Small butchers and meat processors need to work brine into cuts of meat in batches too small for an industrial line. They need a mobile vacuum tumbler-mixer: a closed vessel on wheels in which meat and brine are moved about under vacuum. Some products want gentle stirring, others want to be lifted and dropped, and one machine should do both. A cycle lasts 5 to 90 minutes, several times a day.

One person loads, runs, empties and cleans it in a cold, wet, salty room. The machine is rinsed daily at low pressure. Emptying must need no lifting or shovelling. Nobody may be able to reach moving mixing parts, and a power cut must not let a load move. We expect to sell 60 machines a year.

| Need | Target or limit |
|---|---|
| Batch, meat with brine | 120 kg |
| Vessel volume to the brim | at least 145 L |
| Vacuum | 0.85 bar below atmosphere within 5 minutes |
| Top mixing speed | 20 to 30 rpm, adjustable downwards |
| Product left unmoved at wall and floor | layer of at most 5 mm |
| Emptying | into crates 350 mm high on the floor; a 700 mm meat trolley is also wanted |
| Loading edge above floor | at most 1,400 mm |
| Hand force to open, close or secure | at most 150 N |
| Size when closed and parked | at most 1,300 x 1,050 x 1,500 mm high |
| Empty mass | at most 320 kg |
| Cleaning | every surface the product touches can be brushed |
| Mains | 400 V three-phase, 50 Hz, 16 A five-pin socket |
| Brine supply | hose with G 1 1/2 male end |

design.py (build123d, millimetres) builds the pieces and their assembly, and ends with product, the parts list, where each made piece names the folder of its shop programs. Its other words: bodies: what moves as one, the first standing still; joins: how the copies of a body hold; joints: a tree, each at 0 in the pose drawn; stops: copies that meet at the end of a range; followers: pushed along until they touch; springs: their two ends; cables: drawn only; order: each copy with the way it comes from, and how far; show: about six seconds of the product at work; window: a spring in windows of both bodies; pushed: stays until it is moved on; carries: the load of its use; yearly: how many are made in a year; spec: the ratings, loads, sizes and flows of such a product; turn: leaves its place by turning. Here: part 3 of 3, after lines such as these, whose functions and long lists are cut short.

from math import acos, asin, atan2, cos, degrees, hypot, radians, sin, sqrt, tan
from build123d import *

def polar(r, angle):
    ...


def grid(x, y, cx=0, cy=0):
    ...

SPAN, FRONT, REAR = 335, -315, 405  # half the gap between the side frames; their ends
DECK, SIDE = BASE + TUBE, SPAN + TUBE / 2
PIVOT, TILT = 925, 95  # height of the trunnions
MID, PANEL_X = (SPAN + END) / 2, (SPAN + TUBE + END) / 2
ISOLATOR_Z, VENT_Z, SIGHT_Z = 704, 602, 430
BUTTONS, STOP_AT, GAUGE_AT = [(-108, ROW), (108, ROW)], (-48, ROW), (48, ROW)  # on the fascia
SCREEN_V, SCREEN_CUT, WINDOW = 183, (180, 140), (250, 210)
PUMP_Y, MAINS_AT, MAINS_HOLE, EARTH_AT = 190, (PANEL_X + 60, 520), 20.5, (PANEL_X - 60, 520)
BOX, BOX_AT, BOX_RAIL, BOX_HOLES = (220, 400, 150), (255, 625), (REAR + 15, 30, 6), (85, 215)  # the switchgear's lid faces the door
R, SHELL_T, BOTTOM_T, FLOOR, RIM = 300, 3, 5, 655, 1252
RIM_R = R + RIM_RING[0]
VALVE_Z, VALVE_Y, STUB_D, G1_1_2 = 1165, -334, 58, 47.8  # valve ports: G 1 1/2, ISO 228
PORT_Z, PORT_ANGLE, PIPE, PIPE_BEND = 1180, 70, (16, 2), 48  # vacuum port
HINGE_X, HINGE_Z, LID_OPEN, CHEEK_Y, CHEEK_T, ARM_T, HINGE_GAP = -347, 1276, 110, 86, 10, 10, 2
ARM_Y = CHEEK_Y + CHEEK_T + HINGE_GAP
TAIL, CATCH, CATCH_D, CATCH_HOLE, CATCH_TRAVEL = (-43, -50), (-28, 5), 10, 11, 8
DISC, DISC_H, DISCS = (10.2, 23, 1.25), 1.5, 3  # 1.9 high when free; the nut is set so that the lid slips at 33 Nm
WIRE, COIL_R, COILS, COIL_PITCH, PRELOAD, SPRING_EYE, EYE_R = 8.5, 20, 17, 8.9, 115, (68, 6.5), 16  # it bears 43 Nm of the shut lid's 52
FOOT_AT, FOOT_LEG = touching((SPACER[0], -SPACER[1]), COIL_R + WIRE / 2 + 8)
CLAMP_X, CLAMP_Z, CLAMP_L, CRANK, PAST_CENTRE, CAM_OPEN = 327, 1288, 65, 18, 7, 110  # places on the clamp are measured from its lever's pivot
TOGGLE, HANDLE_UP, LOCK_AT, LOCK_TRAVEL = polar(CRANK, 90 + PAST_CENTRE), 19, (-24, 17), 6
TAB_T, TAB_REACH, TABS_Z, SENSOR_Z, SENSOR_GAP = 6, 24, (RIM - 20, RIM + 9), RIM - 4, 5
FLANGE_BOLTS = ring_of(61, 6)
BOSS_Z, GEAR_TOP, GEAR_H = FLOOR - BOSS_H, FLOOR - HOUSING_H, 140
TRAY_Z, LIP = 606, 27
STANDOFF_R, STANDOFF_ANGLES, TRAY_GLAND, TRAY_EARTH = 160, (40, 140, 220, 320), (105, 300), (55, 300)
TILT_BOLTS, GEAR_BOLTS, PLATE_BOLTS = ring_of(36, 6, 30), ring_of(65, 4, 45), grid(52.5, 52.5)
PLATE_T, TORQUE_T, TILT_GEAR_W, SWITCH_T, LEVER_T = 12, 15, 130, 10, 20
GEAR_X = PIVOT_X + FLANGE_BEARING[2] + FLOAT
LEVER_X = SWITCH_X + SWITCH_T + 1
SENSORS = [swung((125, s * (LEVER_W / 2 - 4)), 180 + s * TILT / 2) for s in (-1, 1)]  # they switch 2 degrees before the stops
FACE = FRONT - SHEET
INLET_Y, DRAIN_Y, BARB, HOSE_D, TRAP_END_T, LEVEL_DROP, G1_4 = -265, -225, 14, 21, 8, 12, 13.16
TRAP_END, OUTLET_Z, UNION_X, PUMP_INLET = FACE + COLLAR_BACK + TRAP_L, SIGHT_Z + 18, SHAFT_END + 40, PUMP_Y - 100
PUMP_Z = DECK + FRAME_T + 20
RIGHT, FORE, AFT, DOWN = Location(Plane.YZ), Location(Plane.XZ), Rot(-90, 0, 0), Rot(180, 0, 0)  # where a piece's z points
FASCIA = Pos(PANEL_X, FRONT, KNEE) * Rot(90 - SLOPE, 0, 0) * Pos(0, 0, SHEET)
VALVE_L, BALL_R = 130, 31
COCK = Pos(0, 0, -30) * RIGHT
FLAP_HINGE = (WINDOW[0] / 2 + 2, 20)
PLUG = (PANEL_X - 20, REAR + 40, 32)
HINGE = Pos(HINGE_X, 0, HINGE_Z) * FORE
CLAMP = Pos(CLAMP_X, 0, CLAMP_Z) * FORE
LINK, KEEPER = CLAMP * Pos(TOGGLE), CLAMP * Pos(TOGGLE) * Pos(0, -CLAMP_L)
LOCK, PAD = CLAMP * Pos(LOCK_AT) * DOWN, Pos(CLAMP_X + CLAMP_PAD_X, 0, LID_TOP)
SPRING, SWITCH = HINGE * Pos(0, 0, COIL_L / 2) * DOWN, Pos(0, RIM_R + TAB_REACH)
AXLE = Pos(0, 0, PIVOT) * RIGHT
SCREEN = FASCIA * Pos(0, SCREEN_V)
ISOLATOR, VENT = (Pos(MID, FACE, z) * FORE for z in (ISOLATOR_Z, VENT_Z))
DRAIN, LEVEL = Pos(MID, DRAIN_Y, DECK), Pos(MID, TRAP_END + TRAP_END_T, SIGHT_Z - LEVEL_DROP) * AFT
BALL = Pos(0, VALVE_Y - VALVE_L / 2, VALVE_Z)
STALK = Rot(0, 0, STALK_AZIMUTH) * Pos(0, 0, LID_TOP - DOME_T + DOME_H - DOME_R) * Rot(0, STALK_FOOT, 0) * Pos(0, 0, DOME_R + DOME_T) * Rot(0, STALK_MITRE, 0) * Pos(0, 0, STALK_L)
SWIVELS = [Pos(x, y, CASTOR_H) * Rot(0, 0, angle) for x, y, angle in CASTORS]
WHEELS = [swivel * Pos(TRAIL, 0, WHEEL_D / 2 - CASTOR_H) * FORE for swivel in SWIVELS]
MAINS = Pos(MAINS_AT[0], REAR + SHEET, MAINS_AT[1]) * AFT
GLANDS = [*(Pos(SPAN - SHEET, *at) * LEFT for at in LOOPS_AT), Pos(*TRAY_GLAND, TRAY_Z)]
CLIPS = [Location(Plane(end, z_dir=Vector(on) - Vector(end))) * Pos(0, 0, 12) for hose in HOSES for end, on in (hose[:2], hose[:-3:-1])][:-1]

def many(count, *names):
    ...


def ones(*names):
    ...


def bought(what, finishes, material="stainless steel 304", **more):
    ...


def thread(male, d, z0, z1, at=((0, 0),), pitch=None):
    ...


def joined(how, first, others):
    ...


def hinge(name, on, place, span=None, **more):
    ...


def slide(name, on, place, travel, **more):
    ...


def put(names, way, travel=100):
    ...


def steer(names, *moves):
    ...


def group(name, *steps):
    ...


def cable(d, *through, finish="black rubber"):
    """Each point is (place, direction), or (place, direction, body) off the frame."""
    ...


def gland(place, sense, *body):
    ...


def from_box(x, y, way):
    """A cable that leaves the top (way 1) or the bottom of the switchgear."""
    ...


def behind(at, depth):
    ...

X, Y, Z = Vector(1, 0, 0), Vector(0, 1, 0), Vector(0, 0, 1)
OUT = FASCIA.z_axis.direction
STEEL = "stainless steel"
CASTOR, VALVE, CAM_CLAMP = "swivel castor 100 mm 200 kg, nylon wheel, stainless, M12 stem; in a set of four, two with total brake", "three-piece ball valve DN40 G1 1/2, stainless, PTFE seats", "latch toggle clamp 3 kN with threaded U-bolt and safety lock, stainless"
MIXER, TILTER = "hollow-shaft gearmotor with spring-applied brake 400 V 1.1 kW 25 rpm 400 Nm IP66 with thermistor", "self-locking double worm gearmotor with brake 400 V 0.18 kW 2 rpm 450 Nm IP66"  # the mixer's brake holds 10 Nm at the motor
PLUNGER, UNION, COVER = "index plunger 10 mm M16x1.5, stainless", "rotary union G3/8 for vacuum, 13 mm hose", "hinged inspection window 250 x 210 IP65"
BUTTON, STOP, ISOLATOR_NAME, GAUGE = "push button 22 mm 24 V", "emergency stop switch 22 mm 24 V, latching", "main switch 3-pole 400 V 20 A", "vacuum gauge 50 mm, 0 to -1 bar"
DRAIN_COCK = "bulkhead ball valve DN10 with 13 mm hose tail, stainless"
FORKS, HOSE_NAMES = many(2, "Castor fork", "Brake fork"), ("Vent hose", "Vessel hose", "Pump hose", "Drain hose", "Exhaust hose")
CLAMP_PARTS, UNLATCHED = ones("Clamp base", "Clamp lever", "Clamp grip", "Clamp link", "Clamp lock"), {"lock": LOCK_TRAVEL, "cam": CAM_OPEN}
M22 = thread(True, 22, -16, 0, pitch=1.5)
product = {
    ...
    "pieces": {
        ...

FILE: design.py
        **bought("disc spring DIN 2093 23x10.2x1.25, free height 1.9, stainless", "Disc spring", "stainless spring steel 301"),
        **bought("closed hygienic wing nut M16, stainless", "Arm nut", threads=thread(False, 16, 2.4, 24)),
        **bought("stainless spherical plain bearing GE 35, PTFE lined, sealed", {"Pivot race": STEEL, "Pivot ball": STEEL}, "stainless steel 420"),
        **bought("stainless self-aligning flange bearing UCF 209 with set screws", {"Flange bearing": STEEL, "Flange insert": STEEL}, "stainless steel 420"),  # drawn without its balls, seat and set screws
        **bought("rubber-metal bush 12x32x30", {"Torque bush": "black rubber"}, "rubber NR"),  # its steel sleeves are drawn as part of it

        **bought("stainless ball bearing 6209-2RS", {"Bearing inner ring": STEEL, "Bearing outer ring": STEEL}, "stainless steel 420"),  # balls and seals are part of the outer ring
        **bought("parallel key DIN 6885 10x8x100", "Mixer key"),
        **bought("parallel key DIN 6885 12x8x125", "Tilt key"),
        **bought(CASTOR, "Castor stem", threads=thread(True, 12, 0, 17)),
        **bought(CASTOR, {"Castor fork": STEEL, "Brake fork": STEEL}),
        **bought(CASTOR, {"Castor wheel": "#e6e4d8 plastic"}, "PA6"),
        **bought(VALVE, "Valve body", threads=thread(False, G1_1_2, 0, 20, pitch=2.309), grams=2000),
        **bought(VALVE, "Valve ball"),
        **bought(VALVE, {"Valve grip": "#1462a8 plastic"}, "PVC"),
        **bought(CAM_CLAMP, dict.fromkeys(("Clamp base", "Clamp link", "Clamp lever", "Clamp lock"), STEEL)),
        **bought(CAM_CLAMP, {"Clamp grip": "#d9202e plastic"}, "PVC"),
        **bought("ball knob 45 mm, M8 stud", {"Knob": "black plastic"}, "bakelite", threads=thread(True, 8, -14, 0)),
        **bought(PLUNGER, "Catch body", threads=thread(True, 16, -ARM_T, 0, pitch=1.5)),
        **bought(PLUNGER, "Catch pin"),
        **bought("inductive proximity switch M12 24 V IP67, 4 mm range", "Tilt sensor", threads=thread(True, 12, 0, 45, pitch=1)),
        **bought("coded RFID safety switch M18 24 V, two monitored outputs, PL e, IP69K, 8 mm range", "Lid sensor", threads=thread(True, 18, 0, 60, pitch=1)),
        **bought("uniquely coded RFID tag M18", "Lid actuator", threads=thread(True, 18, 0, 25, pitch=1)),
        **bought("lock nut M18x1", "Switch nut", threads=thread(False, 18, 0, 4, pitch=1)),
        **bought("level switch G1/4 24 V IP67, for liquid and foam", "Level switch", threads=thread(True, G1_4, -11, 0, pitch=1.337)),  # it stops the pump when the trap is a third full
        **bought(DRAIN_COCK, "Drain cock", threads=thread(True, 16, 0, 14, pitch=1.5)),
        **bought(DRAIN_COCK, "Drain lever"),
        **bought("cable gland M20x1.5 for 10 to 14 mm", "Mains gland", threads=thread(True, 20, -8, 0, pitch=1.5)),
        **bought("gland lock nut M20x1.5", "Mains nut", threads=thread(False, 20, 0, 5, pitch=1.5)),
        **bought("toothed lock washer DIN 6798 A 6.4", "Earth washer"),
        **bought(MIXER, {"Mixer gearmotor": "grey paint"}, "aluminium A380", grams=29000, threads=thread(False, 8, -18, 0, FLANGE_BOLTS)),
        **bought(MIXER, {"Mixer sleeve": "steel"}, "steel C45"),
        **bought(TILTER, {"Tilt gearmotor": "grey paint"}, "aluminium A380", grams=17000, threads=thread(False, 10, 0, 20, GEAR_BOLTS) + thread(False, 10, TILT_GEAR_W - 20, TILT_GEAR_W, GEAR_BOLTS)),
        **bought(TILTER, {"Tilt sleeve": "steel"}, "steel C45"),
        **bought(UNION, "Union rotor", threads=thread(True, 16.66, -11, 0, pitch=1.337)),
        **bought(UNION, "Union body"),
        **bought("vane vacuum pump 10 m3/h 400 V 0.37 kW IP55 with inlet filter and check valve", {"Pump": "grey paint"}, "aluminium A380", grams=16000, threads=thread(False, 8, 0, 12, grid(70, 100))),
        **bought("rubber mount 30x20 M8", {"Pump mount": "black rubber"}, "rubber NR", threads=thread(False, 8, 0, 12) + thread(True, 8, 20, 30)),
        **bought("solenoid vent valve 24 V 8 W IP65, normally open, on a through tee, with air filter and vacuum sensor", "Vent valve", grams=450, threads=thread(True, 16, 0, 16, pitch=1.5)),
        **bought("wire-reinforced vacuum hose 13 mm, food grade", dict.fromkeys(HOSE_NAMES, "white rubber"), "silicone", flexible=True, tube=HOSE_D),
        **bought("worm-drive hose clip 16-25", "Hose clip"),
        **bought("edge seal for a 92 x 8 sight glass", {"Sight seal": "grey rubber"}, "silicone"),
        **bought("bow handle 120 mm, M6, stainless", "Door handle", threads=thread(False, 6, 0, 13, [(-60, 0), (60, 0)])),
        **bought("mains plug IEC 60309 400 V 16 A 3P+N+E", {"Mains plug": "#c0281e plastic"}, "PA6 V0", grams=200),
        **bought("toughened sight glass 92 x 8", {"Sight glass": "clear"}, "glass"),
        **bought("touch screen 8 inch 24 V 8 W", {"Touch screen": "#c4d6e2 plastic"}, "PC-ABS", grams=900, threads=thread(False, 4, 0, 8, grid(97, 60))),
        **bought(COVER, {"Window frame": "aluminium"}, "aluminium 6063-T6", threads=thread(False, 4, 0, 8, grid(117, 80))),
        **bought(COVER, {"Window flap": "aluminium"}, "aluminium 6063-T6"),
        **bought(COVER, {"Window pane": "clear", "Window catch": "black plastic"}, "PC"),
        **bought(BUTTON, "Button body", grams=40, threads=M22),
        **bought(BUTTON, {"Button cap": "black plastic"}, "PA6"),
        **bought(STOP, {"Stop body": "#f2c514 plastic"}, "PA6 V0", threads=M22),
        **bought(STOP, {"Stop head": "#d9202e plastic"}, "PA6"),
        **bought(ISOLATOR_NAME, {"Isolator body": "#f2c514 plastic"}, "PA6 V0", threads=M22),
        **bought(ISOLATOR_NAME, {"Isolator knob": "#d9202e plastic"}, "PA6"),
        **bought("panel nut M22x1.5", {"Panel nut": "black plastic"}, "PA6", threads=thread(False, 22, 0, 6, pitch=1.5)),
        **bought(GAUGE, {"Gauge case": "dark grey paint"}, grams=120, threads=thread(True, 50, -30, 0, pitch=1.5)),
        **bought(GAUGE, {"Gauge dial": "white paint"}, "aluminium 5052-H32"),
        **bought("ring nut M50x1.5", "Gauge nut", threads=thread(False, 50, 0, 6, pitch=1.5)),
        **bought("power supply 400 V to 24 V in an IP66 switchgear box with 16 A fuses, PLC, inverter, contactors and safety relay", {"Switchgear": "light grey paint"}, "steel DC01", grams=9000),
    },
    "bodies": {
        "frame": ["Base tube-1"],
        "tilt": [*ones("Bottom", "Shell", "Rim ring", "Drive boss", "Trunnion", "Pivot ball", "Tilt hub", "Cabinet seal", "Vacuum pipe", "Valve stub", "Valve body", "Sensor tab", "Lid sensor", "End washer", "End bolt",
                       "Hinge cheek", "Catch cheek", "Lid stop", "Stay washer", "Stay nut", "Hinge spacer", "Clamp keeper", "Bearing housing", "Lip seal", "Upper seal", "Bearing spacer", "Circlip", "Housing O-ring", "Mixer gearmotor", "Drive tray", "Tray grommet", "Drive cover",
                       "Tilt shaft", "Tilt O-ring", "Flange insert", "Tilt sleeve", "Tilt key", "Stop lever", "Lever screw", "Union rotor"), "Gland-3", "Lock nut-3", "Earth stud-2", "Earth washer-2", "Earth nut-2",
                 *many(2, "Hinge lug", "Spacer screw", "Hinge bush", "Switch nut", "Friction washer", "Bearing outer ring", "Louvre panel"), *many(DISCS, "Disc spring"),
                 *many(4, "Standoff", "Tray bolt", "Cover nut", "Cover screw"), *many(6, "Tilt screw", "Housing bolt", "Motor bolt")],
        "mix": [*ones("Mixer shaft", "Mixer key", "Mixer sleeve", "Arm hub", "Hub cap", "Hub O-ring", "Nut O-ring", "Arm nut", "Scraper carrier", "Scraper", "Scraper strip", "Paddle"),
                "End washer-2", "End bolt-2", *many(2, "Bearing inner ring"), *many(8, "Scraper screw")],
        "lid": [*ones("Lid ring", "Dome", "Lid gasket", "Hinge arm", "Catch arm", "Catch body", "Hinge pin", "Lid spring", "Spring sleeve", "Knob stalk", "Knob", "Clamp lug", "Clamp base", "Lid actuator"),
                "Sensor tab-2", "Switch nut-3", "Switch nut-4", *many(2, "Hinge washer", "Hinge screw", "Clamp screw")],
        "catch": ones("Catch pin"),
        "lock": ones("Clamp lock"),
        "cam": ones("Clamp lever", "Clamp grip"),
        "clamp": ones("Clamp link"),
        "drain": ones("Drain lever"),
        "valve": ones("Valve ball", "Valve grip"),
        "window": ones("Window flap", "Window pane", "Window catch"),
        "isolator": ones("Isolator knob"),
        "stop": ones("Stop head"),
        **{f"button {k}": [f"Button cap-{k}"] for k in (1, 2)},
        **{f"swivel {k}": [fork] for k, fork in enumerate(FORKS, 1)},
        **{f"wheel {k}": [f"Castor wheel-{k}"] for k in range(1, 5)},
    },
    "joins": [  # all welds are TIG; the lid ring is welded all round, inside and out; the hinge arms are welded to the lid while it lies seated on its vessel
        *joined("weld", "Base tube-1", [*many(2, "Cross rail", "Tube cap"), "Post-1", "Brace foot-1", "Castor pad-1", "Castor pad-3"]),
        *joined("weld", "Base tube-2", [*many(2, "Cross rail", "Sill"), *ones("Front upright", "Rear upright", "Bearing post"), "Tube cap-3", "Tube cap-4", "Castor pad-2"]),
        *joined("weld", "Sill-2", ["Castor pad-4"]),
        *joined("weld", "Post-1", ones("Brace", "Post cap")),
        *joined("weld", "Brace-1", ones("Brace foot")),
        *joined("weld", "Slope tube-1", ones("Front upright", "Top tube")),
        *joined("weld", "Top tube-1", ones("Rear upright", "Bearing plate", "Console", "Inner wall")),
        *joined("weld", "Bearing plate-1", ones("Bearing post", "Torque pin")),
        *[[rail, post, "weld"] for rail in many(2, "Switchgear rail") for post in ones("Bearing post", "Rear upright")],
        *joined("weld", "Front upright-1", ones("Console", "Inner wall")),
        *joined("weld", "Rear upright-1", ones("Rear panel", "Inner wall")),
        *joined("weld", "Cabinet floor-1", many(2, "Sill")),
        *joined("weld", "Door frame-1", [*ones("Console", "Rear panel"), *many(2, "Sill")]),
        *joined("weld", "Console-1", ones("Rear panel", "Trap collar")),
        *joined("weld", "Trap tube-1", [*ones("Trap collar", "Trap end"), *many(2, "Hose nipple")]),
        *joined("weld", "Trap end-1", ["Hose nipple-3"]),
        *joined("weld", "Bottom-1", [*ones("Shell", "Drive boss"), *many(4, "Standoff")]),
        *joined("weld", "Shell-1", [*ones("Rim ring", "Trunnion", "Tilt hub", "Vacuum pipe", "Valve stub"), *many(2, "Hinge lug")]),
        *joined("weld", "Tilt hub-1", ones("Vacuum pipe")),
        *joined("weld", "Rim ring-1", ones("Sensor tab", "Clamp keeper")),
        *joined("weld", "Lid ring-1", ["Sensor tab-2"]),
        *joined("weld", "Hinge lug-1", ones("Hinge cheek")),
        *joined("weld", "Hinge lug-2", ones("Catch cheek")),
        *joined("weld", "Dome-1", ones("Lid ring", "Hinge arm", "Catch arm", "Knob stalk", "Clamp lug")),
        *joined("weld", "Arm hub-1", ones("Hub cap", "Scraper carrier", "Paddle")),
        *joined("weld", "Drive cover-1", many(2, "Louvre panel")),
        *joined("press", "Bearing block-1", ones("Pivot race")),
        *joined("press", "Torque arm-1", ones("Torque bush")),
        *joined("press", "Tilt hub-1", ones("Cabinet seal")),
        *joined("press", "Hinge cheek-1", ["Hinge bush-1"]),
        *joined("press", "Catch cheek-1", ["Hinge bush-2"]),
        *joined("press", "Lid ring-1", ones("Lid gasket")),
        *joined("press", "Bearing housing-1", ones("Lip seal", "Upper seal")),
        *joined("snap", "Bearing housing-1", ones("Circlip")),
        *joined("press", "Mixer shaft-1", many(2, "Bearing inner ring")),
        *joined("press", "Door frame-1", many(10, "Door nut")),
        *joined("press", "Drive cover-1", many(4, "Cover nut")),
        *joined("press", "Valve ball-1", ones("Valve grip")),
        *joined("press", "Clamp lever-1", ones("Clamp grip")),
        *joined("press", "Rear panel-1", ["Earth stud-1"]),
        *joined("press", "Drive tray-1", ["Earth stud-2"]),
        *[[f"Hose clip-{k + 1}", f"{HOSE_NAMES[k // 2]}-1", "clamp"] for k in range(len(CLIPS))],
        *[[f"{HOSE_NAMES[k // 2]}-1", spout, "clamp"] for k, spout in enumerate(("Hose nipple-1", "Vent valve-1", "Vent valve-1", "Union body-1", "Hose nipple-3", "Pump-1", "Hose nipple-2", "Drain cock-1", "Pump-1"))],
    ],
    "joints": [  # the two buttons tilt up and down while they are held; the limit switches end the travel before the stops
        hinge("tilt", "frame", AXLE, [0, TILT], holds_by=["Tilt sleeve-1", "Tilt gearmotor-1"]),
        hinge("mix", "tilt", Pos(0, 0, FLOOR), holds_by=["Mixer sleeve-1", "Mixer gearmotor-1"]),
        hinge("lid", "tilt", HINGE, [0, LID_OPEN], after=UNLATCHED, holds_by=["Friction washer-2", "Catch arm-1"]),
        slide("lock", "lid", LOCK, LOCK_TRAVEL, holds_by=["Clamp lock-1", "Clamp base-1"]),  # its own spring returns it
        hinge("cam", "lid", CLAMP * DOWN, [0, CAM_OPEN], after={"lock": LOCK_TRAVEL}, holds_by=["Clamp lever-1", "Clamp lock-1"]),
        hinge("clamp", "cam", LINK, [0, CAM_OPEN]),
        slide("catch", "lid", HINGE * Pos(*CATCH), CATCH_TRAVEL, after={**UNLATCHED, "lid": LID_OPEN}, holds_by=["Catch pin-1", "Catch body-1"]),
        hinge("drain", "frame", DRAIN * COCK * DOWN, [0, 90], holds_by=["Drain lever-1", "Drain cock-1"]),
        hinge("valve", "tilt", BALL, [0, 90], holds_by=["Valve ball-1", "Valve body-1"]),
        hinge("window", "frame", SCREEN * Pos(FLAP_HINGE[0], 0, FLAP_HINGE[1]) * AFT, [0, 110], holds_by="hand"),  # its catch is drawn fixed to the flap
        hinge("isolator", "frame", ISOLATOR * DOWN, [0, 90], holds_by=["Isolator knob-1", "Isolator body-1"]),
        slide("stop", "frame", FASCIA * Pos(*STOP_AT) * DOWN, 4, holds_by=["Stop head-1", "Stop body-1"]),
        *[slide(f"button {k}", "frame", FASCIA * Pos(*at) * DOWN, 3, holds_by=[f"Button cap-{k}", f"Button body-{k}"]) for k, at in enumerate(BUTTONS, 1)],  # their own springs return them
        *[hinge(f"swivel {k}", "frame", place) for k, place in enumerate(SWIVELS, 1)],
        *[hinge(f"wheel {k}", f"swivel {k}", place) for k, place in enumerate(WHEELS, 1)],
    ],
    "stops": [
        {"joint": "tilt", "at": 0, "between": ["Stop lever-1", "Stop screw-1"]},
        {"joint": "tilt", "at": TILT, "between": ["Stop lever-1", "Stop screw-2"]},
        {"joint": "lid", "at": 0, "between": ["Lid ring-1", "Rim ring-1"]},
        {"joint": "lid", "at": LID_OPEN, "between": ["Catch arm-1", "Lid stop-1"]},
        {"joint": "cam", "at": 0, "between": ["Clamp lever-1", "Clamp base-1"]},
    ],
    "followers": [{"joint": "clamp", "between": ["Clamp link-1", "Clamp keeper-1"], "pushed": True}],  # the keeper steers the U-bolt as the lever opens; the hand lays it in to shut
    "springs": [{"copy": "Lid spring-1", "from": ["tilt", list((SPRING * Rot(0, 0, FOOT_AT) * Pos(COIL_R, -FOOT_LEG)).position)], "to": ["lid", list((HINGE * Pos(*SPRING_EYE, -ARM_Y - ARM_T)).position)]}],
    "order": [
        put(many(2, "Base tube"), Z), put(many(2, "Cross rail"), Z), put(many(2, "Sill"), X),
        put(["Tube cap-1", "Tube cap-3"], -Y), put(["Tube cap-2", "Tube cap-4"], Y), put(many(4, "Castor pad"), -Z),
        put(ones("Post", "Brace foot", "Front upright", "Rear upright", "Bearing post"), Z),
        put("Brace-1", X), put(ones("Post cap", "Slope tube"), Z), put("Top tube-1", Z), put("Bearing plate-1", X), put(["Torque pin-1", *many(2, "Switchgear rail")], X), put("Cabinet floor-1", X, 350),
        group("trap", put("Trap tube-1", Z), put("Trap end-1", Y), put("Hose nipple-1", Z), put("Hose nipple-2", -Z), put("Hose nipple-3", Y)),
        group("console", put("Console-1", Z), put("Trap collar-1", -Y), put("@trap", Y)),
        group("door frame", put("Door frame-1", X), put(many(10, "Door nut"), -X)),
        put("@console", Z - Y * 2, 500), put("Inner wall-1", -X), put("Rear panel-1", Y), put("@door frame", X), put("Earth stud-1", Y),
        *[put([f"Castor stem-{k}", fork, f"Castor wheel-{k}"], -Z) for k, fork in enumerate(FORKS, 1)],

        put("Touch screen-1", OUT), put(ones("Window frame", "Window flap", "Window pane", "Window catch"), OUT), steer(many(8, "Screen screw"), -OUT * 80, X * 400),
        *[put([f"Button body-{k}", f"Button cap-{k}"], OUT) for k in (1, 2)], put(ones("Stop body", "Stop head"), OUT), steer(many(3, "Panel nut"), -OUT * 70, X * 400),
        put(ones("Gauge case", "Gauge dial"), OUT), steer("Gauge nut-1", -OUT * 70, X * 400), put(ones("Isolator body", "Isolator knob"), -Y), steer("Panel nut-4", Y * 70, X * 400),
        steer("Vent valve-1", Y * 60, X * 300), put("Lock nut-4", -Y),
        steer("Level switch-1", Y * 30, X * 300), put(ones("Drain cock", "Drain lever"), -Z), steer("Lock nut-5", Z * 60, X * 300),
        group("glass", put("Sight glass-1", Y), put("Sight seal-1", -Y)), put("@glass", -Y), put("Sight nut-1", -Y),
        put("Mains gland-1", Y), put(many(2, "Gland"), -X), put(many(2, "Lock nut"), X, 400), steer(ones("Mains nut", "Earth washer"), -Y * 70, X * 400), steer("Earth nut-1", -Y * 70, X * 400),

        group("suction", put("Tilt hub-1", X), put("Vacuum pipe-1", Y)),
        group("spindle", put("Mixer shaft-1", Z), put(["Bearing inner ring-2", "Bearing outer ring-2"], Z, 220), put("Bearing spacer-1", -Z, 220),
              put(["Bearing inner ring-1", "Bearing outer ring-1"], -Z, 200), put("Mixer key-1", X)),
        group("cartridge", put("Bearing housing-1", Z), put("Upper seal-1", -Z, 150), put("Lip seal-1", -Z, 150), put("Housing O-ring-1", Z), put("@spindle", -Z, 300), put("Circlip-1", -Z, 200)),
        group("cover", put("Drive cover-1", Z), steer(many(2, "Cover nut"), X * 15, Z * 50), steer(many(4, "Cover nut")[2:], -X * 15, Z * 50), put("Louvre panel-1", -Y), put("Louvre panel-2", Y)),
        group("tray", put("Drive tray-1", Z), put("Earth stud-2", Z), put("Earth washer-2", -Z), put("Earth nut-2", -Z), put("Tray grommet-1", Z)),
        group("vessel", put("Bottom-1", Z), put("Drive boss-1", -Z), put(many(4, "Standoff"), -Z), put("Shell-1", Z), put("Rim ring-1", Z), put("Valve stub-1", -Y), put("Trunnion-1", -X),
              put("@suction", (*polar(1, PORT_ANGLE), 0)), put(many(2, "Hinge lug"), -X), put(ones("Hinge cheek", "Catch cheek"), -X), put("Clamp keeper-1", X), put("Sensor tab-1", Y), put("Cabinet seal-1", X),
              put("@cartridge", -Z, 200), *[steer(f"Housing bolt-{k}", -Z * 48, Vector(at) * 6) for k, at in enumerate(FLANGE_BOLTS, 1)],
              put("@tray", -Z, 250), put(many(4, "Tray bolt"), -Z), put("Gland-3", Z), put("Lock nut-3", -Z),
              put(ones("Mixer gearmotor", "Mixer sleeve"), -Z, 200), *[steer(f"Motor bolt-{k}", Z * 28, Vector(at) * 8) for k, at in enumerate(FLANGE_BOLTS, 1)],
              put("End washer-2", -Z), put("End bolt-2", -Z), put("@cover", -Z, 300), put(many(2, "Cover screw"), -X), put(many(4, "Cover screw")[2:], X)),
        put("@vessel", Z, 900),

        group("block", put("Bearing block-1", Z), put(ones("Pivot race", "Pivot ball"), X)),
        put("@block", -X), put(many(2, "Block screw"), Z), put("End washer-1", -X), put("End bolt-1", -X),

        group("tilt shaft", put("Tilt shaft-1", X), put("Tilt O-ring-1", -X)), put("@tilt shaft", X, 400), put(many(6, "Tilt screw"), X, 400),
        put(ones("Flange bearing", "Flange insert"), X, 300), put(many(4, "Plate screw"), X, 300), steer("Tilt key-1", Y * 20, X * 300),
        group("tilt drive", put("Torque arm-1", X), put("Torque bush-1", X), put(ones("Tilt gearmotor", "Tilt sleeve"), X), put(many(4, "Gearbox screw"), -X)),
        put("@tilt drive", X, 300), put("Torque screw-1", X, 300),
        group("limits", put("Switch plate-1", X), put(many(2, "Stop screw"), X), put(many(2, "Tilt sensor"), -X), put(many(2, "Sensor nut"), -X)),
        steer("@limits", X * 70, -Z * 100, X * 200), put(many(4, "Switch plate screw"), X, 150), steer("Stop lever-1", X * 30, -Z * 100, X * 200),
        steer("Lever screw-1", Y * 30, X * 200), put(ones("Union rotor", "Union body"), X, 150),

        group("arm", put("Arm hub-1", Z), put("Hub cap-1", Z), put("Scraper carrier-1", X), put("Paddle-1", -X), put("Hub O-ring-1", -Z), put("Scraper-1", Y), put("Scraper strip-1", Y), put(many(8, "Scraper screw"), Y)),
        put("@arm", Z, 650), put("Nut O-ring-1", Z, 550), put("Arm nut-1", Z, 550),
        put("Hinge bush-1", -Y), put("Hinge bush-2", Y), put("Hinge spacer-1", -X), put("Spacer screw-1", -Y), put("Spacer screw-2", Y),
        group("spring", put("Lid spring-1", Z), put("Spring sleeve-1", -Y, 250)),
        group("lid", put("Lid ring-1", Z), put("Dome-1", Z), put(ones("Hinge arm", "Catch arm", "Clamp lug", "Knob stalk"), Z), put("Sensor tab-2", Y), put("Knob-1", STALK.z_axis.direction), put("Lid gasket-1", -Z),
              put("Lid actuator-1", Z), put("Switch nut-3", -Z), put("Switch nut-4", Z),
              steer("@spring", -Y * 12, Z * 120)),
        put("Lid sensor-1", -Z), put("Switch nut-1", -Z), put("Switch nut-2", Z),
        put("@lid", Z, 150), put("Hinge pin-1", -Y, 250), put("Hinge washer-1", -Y), put("Hinge washer-2", Y), put("Hinge screw-1", -Y), put("Hinge screw-2", Y),
        put("Friction washer-1", -X * 2 - Z), put("Lid stop-1", Y), put("Friction washer-2", Y), put("Stay washer-1", Y), *[put(disc, Y) for disc in many(DISCS, "Disc spring")], put("Stay nut-1", Y),
        put(ones("Catch body", "Catch pin"), Y),
        {**steer(CLAMP_PARTS, -Z * 7, (X - Z) * 25, X * 100), "turn": {"at": list(KEEPER.position), "axis": list(Y), "angle": 90}}, put(many(2, "Clamp screw"), Z), put(ones("Valve body", "Valve ball", "Valve grip"), -Y),

        group("pump", put("Pump-1", Z), put(many(4, "Pump mount"), -Z)), steer("@pump", Z * 50, X * 300), put(many(4, "Pump bolt"), -Z),
        *[steer(f"Hose clip-{k}", clip.z_axis.direction * 28, X * 250) for k, clip in enumerate(CLIPS, 1)], put(ones(*HOSE_NAMES), X, 250),
        put("Switchgear-1", X, 300), put(many(4, "Switchgear screw"), X, 300),
        group("door", put("Door-1", X), put("Door handle-1", X), put(many(2, "Handle screw"), -X)), put("Door gasket-1", X), put("@door", X), put(many(10, "Door screw"), X), put("Mains plug-1", Y),
    ],

    "cables": [  # each black one is multi-core, with its returns and an earth on 400 V
        cable(13, (PLUG, -X), ((PANEL_X - 90, REAR + 70, 200), Z), *gland(MAINS, -1), ((630, 300, 420), -Y), ((620, -60, 500), -Y), ((MID + 50, -200, 690), -Y), ((MID, FACE + 50, ISOLATOR_Z - 5), -Y)),
        cable(9, ((MID, FACE + 50, ISOLATOR_Z + 5), Y), ((560, -60, 540), Y), ((560, 110, 400), Y), ((520, 165, BOX_AT[1] - BOX[1] / 2 + 2), Z)),
        cable(4, ((EARTH_AT[0], BOX_AT[0] + BOX[0] / 2 - 2, 570), Y), ((EARTH_AT[0], REAR - 7, EARTH_AT[1] + 3), -Z), finish="green rubber"),
        # The earth cores leave their cables at the glands, for the studs of cabinet and vessel
        cable(4, ((MAINS_AT[0] - 5, REAR - 5, MAINS_AT[1]), -Y), ((PANEL_X, REAR - 25, EARTH_AT[1]), -X), ((EARTH_AT[0] + 3, REAR - 7, EARTH_AT[1]), -X), finish="green rubber"),
        cable(4, ((*TRAY_GLAND, TRAY_Z - 7), -Z, "tilt"), ((TRAY_EARTH[0] + 3, TRAY_EARTH[1], TRAY_Z - 9), -X, "tilt"), finish="green rubber"),
        cable(8, from_box(525, 165, 1), ((585, 120, 830), -Y), ((GEAR_X + 145, 75, PIVOT - 225), -Z)),
        cable(8, from_box(500, 330, -1), ((500, PUMP_Y + 105, PUMP_Z + 152), -Y)),
        # The mixer's cable hangs in a loop of 500 between its glands, which is still slack at full tilt
        cable(9, from_box(430, 330, 1), *gland(GLANDS[0], 1), ((250, 430, 765), -Z), ((190, 430, 705), -X, "tilt"), *gland(GLANDS[2], -1, "tilt"), ((100, 235, GEAR_TOP - 60), -Y, "tilt")),
        # The lid switch has a cable of its own to the safety relay, tied down the vessel's back
        cable(6, from_box(470, 330, 1), *gland(GLANDS[1], 1), ((220, 375, 760), -Z), ((165, 340, 690), -X, "tilt"), ((0, R + 10, 800), Z, "tilt"), ((0, RIM_R + TAB_REACH, SENSOR_Z - 60), Z, "tilt")),
        cable(6, from_box(525, 270, 1), ((625, 100, 1010), -Y), ((625, -60, 1010), -Y), behind((70, SCREEN_V + 40), 38)),
        *[cable(5, from_box(525, 200 + 15 * k, 1), ((615, 100, 790 - 12 * k), -Y), ((600, -120, 790 - 12 * k), -Y), behind(at, 50)) for k, at in enumerate([*BUTTONS, STOP_AT])],
        *[cable(5, from_box(470, 200 + z / 10, 1), ((470, 140, PIVOT + z * 1.1), -Y), ((460, 0, PIVOT + z * 1.15), -Y), ((LEVER_X - 46.5, y, PIVOT + z), X)) for y, z in SENSORS],
        cable(6, from_box(490, 165, -1), ((585, 90, 430), -Y), ((585, -150, 600), -Y), ((MID + 18, INLET_Y, VENT_Z + 40), -X)),
        cable(5, from_box(460, 165, -1), ((450, 50, 390), -Y), ((LEVEL * Pos(0, 0, 36)).position, -Y)),
        cable(6, ((MID + 18, INLET_Y, VENT_Z), X), ((PANEL_X + 48, -220, 720), Z), behind(GAUGE_AT, 45), finish="white rubber"),
    ],
    "carries": [{"on": ["Bottom-1"], "newtons": 1200}],
    "spec": {
        "volts": 400, "watts": 1700, "mates": [["Valve body-1", "G1 1/2"]],
        # Every "bar" is a vacuum: it presses from outside
        "loads": [{"joint": "mix", "newton_metres": 400}, {"joint": "tilt", "newton_metres": 450}, {"in": "Shell-1", "bar": 0.95}],
        "flows": [{"of": "brine", "bar": 0.95, "in": [0, VALVE_Y - VALVE_L + 5, VALVE_Z], "out": [0, -R - 5, VALVE_Z], "open": {"valve": 90}, "shut": {"valve": 0}, "bore": 32},
                  {"of": "air", "bar": 0.95, "in": [*polar(R + 5, PORT_ANGLE), PORT_Z], "out": [MID, PUMP_INLET - 10, OUTLET_Z], "bore": 10},
                  {"of": "brine", "bar": 0, "in": [MID, DRAIN_Y, SIGHT_Z - 20], "out": [MID, DRAIN_Y, DECK - 50], "open": {"drain": 90}, "shut": {"drain": 0}, "bore": 8}],
    },
    "show": [
        {"move": {"valve": 90}, "seconds": 0.4}, {"move": {"valve": 0}, "seconds": 0.3}, {"move": {"tilt": 60}, "seconds": 0.7}, {"move": {"mix": 360}, "seconds": 1.2, "steady": True},
        {"move": {"tilt": 0}, "seconds": 0.7}, {"move": {"lock": LOCK_TRAVEL}, "seconds": 0.2}, {"move": {"cam": CAM_OPEN}, "seconds": 0.5}, {"move": {"lid": LID_OPEN}, "seconds": 1},
        {"move": {"catch": CATCH_TRAVEL}, "seconds": 0.2}, {"move": {"tilt": TILT}, "seconds": 1.5},
    ],
}
